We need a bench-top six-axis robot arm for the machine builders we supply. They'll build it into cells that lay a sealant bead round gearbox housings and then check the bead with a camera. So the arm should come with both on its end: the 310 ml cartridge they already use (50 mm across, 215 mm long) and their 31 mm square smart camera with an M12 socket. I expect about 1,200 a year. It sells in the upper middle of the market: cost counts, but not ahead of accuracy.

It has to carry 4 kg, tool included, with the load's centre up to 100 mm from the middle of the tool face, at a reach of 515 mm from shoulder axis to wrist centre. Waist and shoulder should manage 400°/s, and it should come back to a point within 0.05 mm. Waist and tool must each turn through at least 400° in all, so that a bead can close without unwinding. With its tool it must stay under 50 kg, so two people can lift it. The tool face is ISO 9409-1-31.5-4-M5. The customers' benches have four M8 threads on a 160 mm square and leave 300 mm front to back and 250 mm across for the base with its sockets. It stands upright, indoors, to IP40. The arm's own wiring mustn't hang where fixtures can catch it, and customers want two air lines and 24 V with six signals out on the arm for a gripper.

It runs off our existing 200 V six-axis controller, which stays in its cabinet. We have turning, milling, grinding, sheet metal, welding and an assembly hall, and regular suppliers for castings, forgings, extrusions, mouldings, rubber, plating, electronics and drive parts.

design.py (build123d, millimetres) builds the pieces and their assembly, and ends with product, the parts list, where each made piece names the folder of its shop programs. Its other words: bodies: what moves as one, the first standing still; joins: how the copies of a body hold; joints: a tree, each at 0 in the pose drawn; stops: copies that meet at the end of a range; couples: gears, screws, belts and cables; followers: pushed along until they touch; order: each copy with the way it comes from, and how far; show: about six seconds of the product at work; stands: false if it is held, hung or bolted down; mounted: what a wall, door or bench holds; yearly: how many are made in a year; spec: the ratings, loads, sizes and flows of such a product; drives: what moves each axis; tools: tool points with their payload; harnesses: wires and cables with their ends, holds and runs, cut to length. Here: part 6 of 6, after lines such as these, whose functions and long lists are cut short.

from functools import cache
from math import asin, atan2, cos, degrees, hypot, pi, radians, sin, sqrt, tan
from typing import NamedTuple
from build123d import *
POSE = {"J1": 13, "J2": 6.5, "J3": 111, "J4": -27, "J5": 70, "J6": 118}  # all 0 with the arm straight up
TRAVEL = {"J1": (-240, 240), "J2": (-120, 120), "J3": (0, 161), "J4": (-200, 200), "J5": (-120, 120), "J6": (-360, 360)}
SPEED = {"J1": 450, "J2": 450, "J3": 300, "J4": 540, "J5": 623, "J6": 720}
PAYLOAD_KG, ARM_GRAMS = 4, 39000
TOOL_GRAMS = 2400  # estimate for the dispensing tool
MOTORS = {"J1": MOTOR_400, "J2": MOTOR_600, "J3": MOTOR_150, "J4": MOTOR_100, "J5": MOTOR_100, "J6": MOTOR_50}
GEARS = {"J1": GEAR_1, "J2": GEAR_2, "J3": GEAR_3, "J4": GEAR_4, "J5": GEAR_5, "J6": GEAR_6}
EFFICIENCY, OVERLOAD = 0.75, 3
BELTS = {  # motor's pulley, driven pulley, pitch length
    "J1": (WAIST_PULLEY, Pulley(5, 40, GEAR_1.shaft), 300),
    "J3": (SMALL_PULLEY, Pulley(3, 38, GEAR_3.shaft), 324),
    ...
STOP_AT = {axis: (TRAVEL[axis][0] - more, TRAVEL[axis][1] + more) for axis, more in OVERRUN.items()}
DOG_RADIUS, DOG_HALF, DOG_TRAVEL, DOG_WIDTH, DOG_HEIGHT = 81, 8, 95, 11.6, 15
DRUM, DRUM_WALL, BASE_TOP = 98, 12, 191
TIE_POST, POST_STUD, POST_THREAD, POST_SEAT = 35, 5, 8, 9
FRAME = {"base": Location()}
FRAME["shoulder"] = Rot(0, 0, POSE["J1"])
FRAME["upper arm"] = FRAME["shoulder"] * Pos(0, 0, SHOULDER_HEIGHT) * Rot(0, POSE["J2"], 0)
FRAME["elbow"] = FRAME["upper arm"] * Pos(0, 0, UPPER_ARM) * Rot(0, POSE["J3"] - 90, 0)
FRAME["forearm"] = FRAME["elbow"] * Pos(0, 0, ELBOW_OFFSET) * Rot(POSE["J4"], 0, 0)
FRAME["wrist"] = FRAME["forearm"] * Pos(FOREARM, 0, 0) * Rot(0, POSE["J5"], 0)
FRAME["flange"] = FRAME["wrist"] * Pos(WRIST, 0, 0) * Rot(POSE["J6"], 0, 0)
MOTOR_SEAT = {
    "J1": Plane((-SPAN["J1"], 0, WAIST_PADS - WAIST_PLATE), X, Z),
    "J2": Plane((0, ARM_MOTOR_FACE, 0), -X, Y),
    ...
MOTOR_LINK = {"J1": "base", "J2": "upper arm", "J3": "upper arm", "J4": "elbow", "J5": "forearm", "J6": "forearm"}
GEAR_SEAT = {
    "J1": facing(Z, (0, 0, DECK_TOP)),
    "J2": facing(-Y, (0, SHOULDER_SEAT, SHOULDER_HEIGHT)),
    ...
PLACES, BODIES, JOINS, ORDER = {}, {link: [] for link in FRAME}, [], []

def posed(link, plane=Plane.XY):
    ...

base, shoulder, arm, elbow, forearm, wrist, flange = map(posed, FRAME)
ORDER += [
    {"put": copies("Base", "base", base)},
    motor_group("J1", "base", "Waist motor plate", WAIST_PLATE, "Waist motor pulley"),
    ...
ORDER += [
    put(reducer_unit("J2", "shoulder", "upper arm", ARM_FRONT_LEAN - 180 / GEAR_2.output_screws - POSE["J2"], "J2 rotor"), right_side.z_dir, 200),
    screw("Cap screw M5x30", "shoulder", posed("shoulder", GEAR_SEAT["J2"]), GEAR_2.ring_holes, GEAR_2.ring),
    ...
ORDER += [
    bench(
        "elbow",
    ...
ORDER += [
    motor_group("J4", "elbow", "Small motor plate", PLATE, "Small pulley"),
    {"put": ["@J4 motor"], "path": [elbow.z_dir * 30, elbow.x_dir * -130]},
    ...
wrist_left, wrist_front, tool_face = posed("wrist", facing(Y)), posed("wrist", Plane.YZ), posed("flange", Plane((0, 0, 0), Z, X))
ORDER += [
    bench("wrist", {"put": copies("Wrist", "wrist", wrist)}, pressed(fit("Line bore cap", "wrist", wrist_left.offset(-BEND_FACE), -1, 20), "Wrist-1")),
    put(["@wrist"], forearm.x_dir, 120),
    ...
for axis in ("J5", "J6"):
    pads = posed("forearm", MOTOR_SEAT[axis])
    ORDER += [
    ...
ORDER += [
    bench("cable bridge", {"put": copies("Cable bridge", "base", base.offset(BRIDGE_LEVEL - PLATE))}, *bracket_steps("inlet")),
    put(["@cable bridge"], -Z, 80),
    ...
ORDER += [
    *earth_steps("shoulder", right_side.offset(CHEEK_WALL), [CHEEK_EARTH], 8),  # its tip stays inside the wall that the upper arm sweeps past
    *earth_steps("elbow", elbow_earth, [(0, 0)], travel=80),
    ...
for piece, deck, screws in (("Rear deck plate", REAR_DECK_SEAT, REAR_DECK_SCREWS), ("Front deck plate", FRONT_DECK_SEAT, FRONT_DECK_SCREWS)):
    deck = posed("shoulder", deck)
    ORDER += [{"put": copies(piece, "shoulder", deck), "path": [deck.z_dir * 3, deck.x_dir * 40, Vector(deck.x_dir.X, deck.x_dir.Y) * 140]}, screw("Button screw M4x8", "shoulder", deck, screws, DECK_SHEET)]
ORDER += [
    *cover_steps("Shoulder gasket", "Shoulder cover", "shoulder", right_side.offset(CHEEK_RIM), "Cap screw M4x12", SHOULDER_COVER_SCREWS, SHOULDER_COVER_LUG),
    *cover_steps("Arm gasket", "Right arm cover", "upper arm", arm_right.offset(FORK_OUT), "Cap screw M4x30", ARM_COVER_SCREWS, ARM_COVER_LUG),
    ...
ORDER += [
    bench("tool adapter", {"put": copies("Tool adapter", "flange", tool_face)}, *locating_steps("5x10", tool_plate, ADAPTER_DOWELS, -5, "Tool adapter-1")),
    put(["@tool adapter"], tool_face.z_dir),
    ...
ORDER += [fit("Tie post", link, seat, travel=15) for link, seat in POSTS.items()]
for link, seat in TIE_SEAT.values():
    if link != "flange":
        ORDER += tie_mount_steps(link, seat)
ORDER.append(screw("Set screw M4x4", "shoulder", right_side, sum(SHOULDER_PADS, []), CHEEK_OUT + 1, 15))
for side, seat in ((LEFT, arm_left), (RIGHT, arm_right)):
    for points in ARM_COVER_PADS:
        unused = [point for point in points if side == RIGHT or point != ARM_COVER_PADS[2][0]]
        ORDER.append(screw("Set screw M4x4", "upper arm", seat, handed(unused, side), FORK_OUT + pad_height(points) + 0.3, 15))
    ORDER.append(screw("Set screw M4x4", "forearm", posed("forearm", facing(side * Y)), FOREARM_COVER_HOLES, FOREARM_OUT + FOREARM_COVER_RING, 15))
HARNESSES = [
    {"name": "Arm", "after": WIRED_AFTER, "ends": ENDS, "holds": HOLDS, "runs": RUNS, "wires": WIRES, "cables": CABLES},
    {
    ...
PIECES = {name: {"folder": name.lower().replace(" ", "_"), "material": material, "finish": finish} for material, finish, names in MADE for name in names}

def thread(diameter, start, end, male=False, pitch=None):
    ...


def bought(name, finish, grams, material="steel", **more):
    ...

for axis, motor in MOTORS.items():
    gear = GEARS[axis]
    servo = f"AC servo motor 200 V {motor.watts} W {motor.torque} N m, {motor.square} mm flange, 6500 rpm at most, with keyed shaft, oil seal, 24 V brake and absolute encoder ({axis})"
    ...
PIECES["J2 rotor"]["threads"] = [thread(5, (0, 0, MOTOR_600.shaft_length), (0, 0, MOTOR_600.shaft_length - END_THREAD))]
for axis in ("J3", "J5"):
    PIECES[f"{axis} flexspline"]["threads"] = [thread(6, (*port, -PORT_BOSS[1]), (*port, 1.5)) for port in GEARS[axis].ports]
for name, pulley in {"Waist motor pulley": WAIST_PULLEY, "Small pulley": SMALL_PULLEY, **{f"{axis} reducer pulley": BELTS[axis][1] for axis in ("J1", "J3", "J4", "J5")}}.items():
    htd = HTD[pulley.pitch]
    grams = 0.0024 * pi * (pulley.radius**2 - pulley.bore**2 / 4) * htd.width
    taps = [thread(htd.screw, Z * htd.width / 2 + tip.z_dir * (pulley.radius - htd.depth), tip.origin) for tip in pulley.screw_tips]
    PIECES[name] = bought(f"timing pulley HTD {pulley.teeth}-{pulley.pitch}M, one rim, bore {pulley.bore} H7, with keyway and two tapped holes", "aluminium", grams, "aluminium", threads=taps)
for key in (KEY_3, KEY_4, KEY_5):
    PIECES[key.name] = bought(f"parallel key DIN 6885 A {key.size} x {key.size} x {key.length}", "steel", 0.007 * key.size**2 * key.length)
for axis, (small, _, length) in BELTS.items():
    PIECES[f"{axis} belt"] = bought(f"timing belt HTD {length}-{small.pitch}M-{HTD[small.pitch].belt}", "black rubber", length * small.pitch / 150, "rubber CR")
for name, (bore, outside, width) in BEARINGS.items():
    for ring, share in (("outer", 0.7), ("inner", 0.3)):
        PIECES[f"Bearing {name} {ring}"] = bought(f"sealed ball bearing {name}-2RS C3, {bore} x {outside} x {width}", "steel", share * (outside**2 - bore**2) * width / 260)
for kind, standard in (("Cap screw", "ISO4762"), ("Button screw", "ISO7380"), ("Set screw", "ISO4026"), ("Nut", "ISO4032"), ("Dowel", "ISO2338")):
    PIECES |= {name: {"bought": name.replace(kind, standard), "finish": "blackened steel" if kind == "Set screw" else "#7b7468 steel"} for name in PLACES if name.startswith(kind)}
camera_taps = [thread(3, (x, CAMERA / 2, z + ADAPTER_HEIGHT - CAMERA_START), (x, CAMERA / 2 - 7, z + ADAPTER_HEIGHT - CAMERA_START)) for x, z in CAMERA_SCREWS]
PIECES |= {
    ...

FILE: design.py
    "Battery holder": bought("battery holder for two AA cells, with a common minus lead and two plus leads", "black plastic", 14, "PP"),
    "Backup cell": bought("lithium cell ER14505 3.6 V, size AA", "#5b3f96 plastic", 18),

    "Cartridge": bought("sealant cartridge 310 ml with nozzle", "white plastic", 400, "HDPE"),
    "Camera": bought("smart camera 31 x 31 x 63, PoE 48 V 6 W, with C-mount lens", "#1c1c1e paint", 200, "aluminium", threads=[*camera_taps, thread(12, (0, 0, 0), (0, 0, -8), True, 1)]),
    "Tie mount": bought("screw-fixed cable tie mount for M4", "white plastic", 0.4, "PA6"),
    "Tie post": bought(f"hexagon standoff M4 x {TIE_POST}, male and female", "zinc steel", 11, threads=[thread(4, (0, 0, 0), (0, 0, -POST_STUD), True), thread(4, (0, 0, TIE_POST), (0, 0, TIE_POST - POST_THREAD))]),
    "Cartridge air plug": bought("expanding plug for a 47 mm bore, 3 bar, with hollow stem and push-in elbow for 4 mm hose", "black rubber", 40, "rubber NBR"),
    "Diamond pin 3x10": bought("diamond locating pin 3 x 10, ground shank 0.02 over, lands 0.03 under", "steel", 0.4),
    "Diamond pin 5x10": bought("diamond locating pin 5 x 10, ground shank 0.02 over, lands 0.03 under", "steel", 1.2),
    "Camera plug": bought("angled M12 plug, 4 pins, D-coded", "black plastic", 25, "TPU", threads=[thread(12, (0, 0, -1), (0, 0, -8), pitch=1)]),
}

LINKS = list(FRAME)
AXES = dict(zip(POSE, (shoulder.z_dir, arm.y_dir, elbow.y_dir, forearm.x_dir, wrist.y_dir, flange.x_dir)))
JOINTS, COUPLES, DRIVES = [], [], []


def spindle(name, link, seat):
    return {"name": name, "type": "hinge", "on": link, "moves": name, "at": seat.origin, "axis": seat.z_dir}


for axis, link, moved in zip(POSE, LINKS, LINKS[1:]):
    motor, gear = MOTORS[axis], GEARS[axis]
    JOINTS.append({"name": axis, "type": "hinge", "on": link, "moves": moved, "at": posed(moved).origin, "axis": AXES[axis], "range": [end - POSE[axis] for end in TRAVEL[axis]]})
    JOINTS.append(spindle(f"{axis} rotor", MOTOR_LINK[axis], posed(MOTOR_LINK[axis], MOTOR_SEAT[axis])))
    gearing = {"drive": axis, "between": [f"{axis} wave generator-1", f"{axis} circular spline-1"], "unit": True}
    if axis in BELTS:
        ratio = (gear.ratio + 1) * BELTS[axis][1].teeth / BELTS[axis][0].teeth
        driven = f"{axis} input"
        JOINTS.append(spindle(driven, link, posed(link, GEAR_SEAT[axis])))
        COUPLES.append({"follows": driven, "ratio": gear.ratio + 1, **gearing})
        if axis == "J6":
            driven = "J6 cross shaft"
            JOINTS.append(spindle(driven, link, wrist_left))
            COUPLES.append({"follows": driven, "drive": "J6 input", "ratio": -1, "between": ["Mitre gear-1", "Mitre gear-2"]})
        wheels = [name for body in (f"{axis} rotor", driven) for name in BODIES[body] if "pulley" in name]
        COUPLES.append({"follows": f"{axis} rotor", "drive": driven, "between": wheels, "belt": f"{axis} belt-1"})
    else:
        ratio = gear.ratio
        COUPLES.append({"follows": f"{axis} rotor", "ratio": ratio, **gearing})
    torque = motor.torque * ratio * EFFICIENCY
    rating = {"rated": round(min(torque, gear.rated), 1), "peak": round(min(OVERLOAD * torque, gear.peak), 1), "speed": SPEED[axis]}
    DRIVES.append({"joint": axis, "by": [f"{axis} stator-1", f"{axis} rotor-1"], "brake": True, **rating})
# The J6 belt passes the J5 axis, so its motor also makes one turn for each turn of J5; the couples leave that turn out
DRIVES[-1]["with"] = "J5"
JOINTS.append({**spindle("J1 stop dog", "base", base.offset(BASE_TOP)), "range": [-DOG_TRAVEL, DOG_TRAVEL]})
FOLLOWERS = [{"joint": "J1 stop dog", "between": ["Stop dog-1", "Large stop buffer-3", "Large stop buffer-4"], "pushed": True}]
STRIKES = {"J2": ("Hardened dowel 12x40-1", "Large stop buffer", (5, 6)), "J3": ("Dowel 10x18-1", "Large stop buffer", (7, 8)), "J5": ("Wrist-1", "Stop buffer", (1, 3))}
STOPS = [
    {"joint": axis, "at": end - POSE[axis], "between": [striker, f"{buffer}-{number}"]}
    for axis, (striker, buffer, numbers) in STRIKES.items()
    for end, number in zip(STOP_AT[axis], numbers)
]

CYCLE = [  # J1 to J6 from the pose as drawn, and seconds
    ((-2.5, 16, -19.5, 0, 2, -4), 0.5),
    ((13.5, 25, -32, 3.5, 11.5, 8.5), 0.7),
    ((18.5, 10, -11.5, 4.5, 8.5, 15), 0.5),
    ((0, 0, 0, 0, 0, 0), 0.7),
    ((-40, -12, -62, 27, 10, -70), 1.2),
    ((-90, 10, 0, 27, -17.5, -40), 1.3),
    ((0, 0, 0, 0, 0, 0), 1.3),
]

product = {
    "name": "Six-axis dispensing and inspection robot arm",
    "yearly": 1200,
    "pieces": PIECES,
    "bodies": BODIES,
    "joins": JOINS,
    "joints": JOINTS,
    "couples": COUPLES,
    "followers": FOLLOWERS,
    "stops": STOPS,
    "drives": DRIVES,
    "tools": [{"on": "Tool flange-1", "at": flange.origin, "payload_kg": PAYLOAD_KG}],
    "order": ORDER,
    "harnesses": HARNESSES,
    "stands": False,
    "mounted": ["Base-1"],
    "spec": {"grams": ARM_GRAMS + TOOL_GRAMS, "ip": 40},
    "show": [{"move": dict(zip(POSE, angles)), "seconds": seconds} for angles, seconds in CYCLE],
}
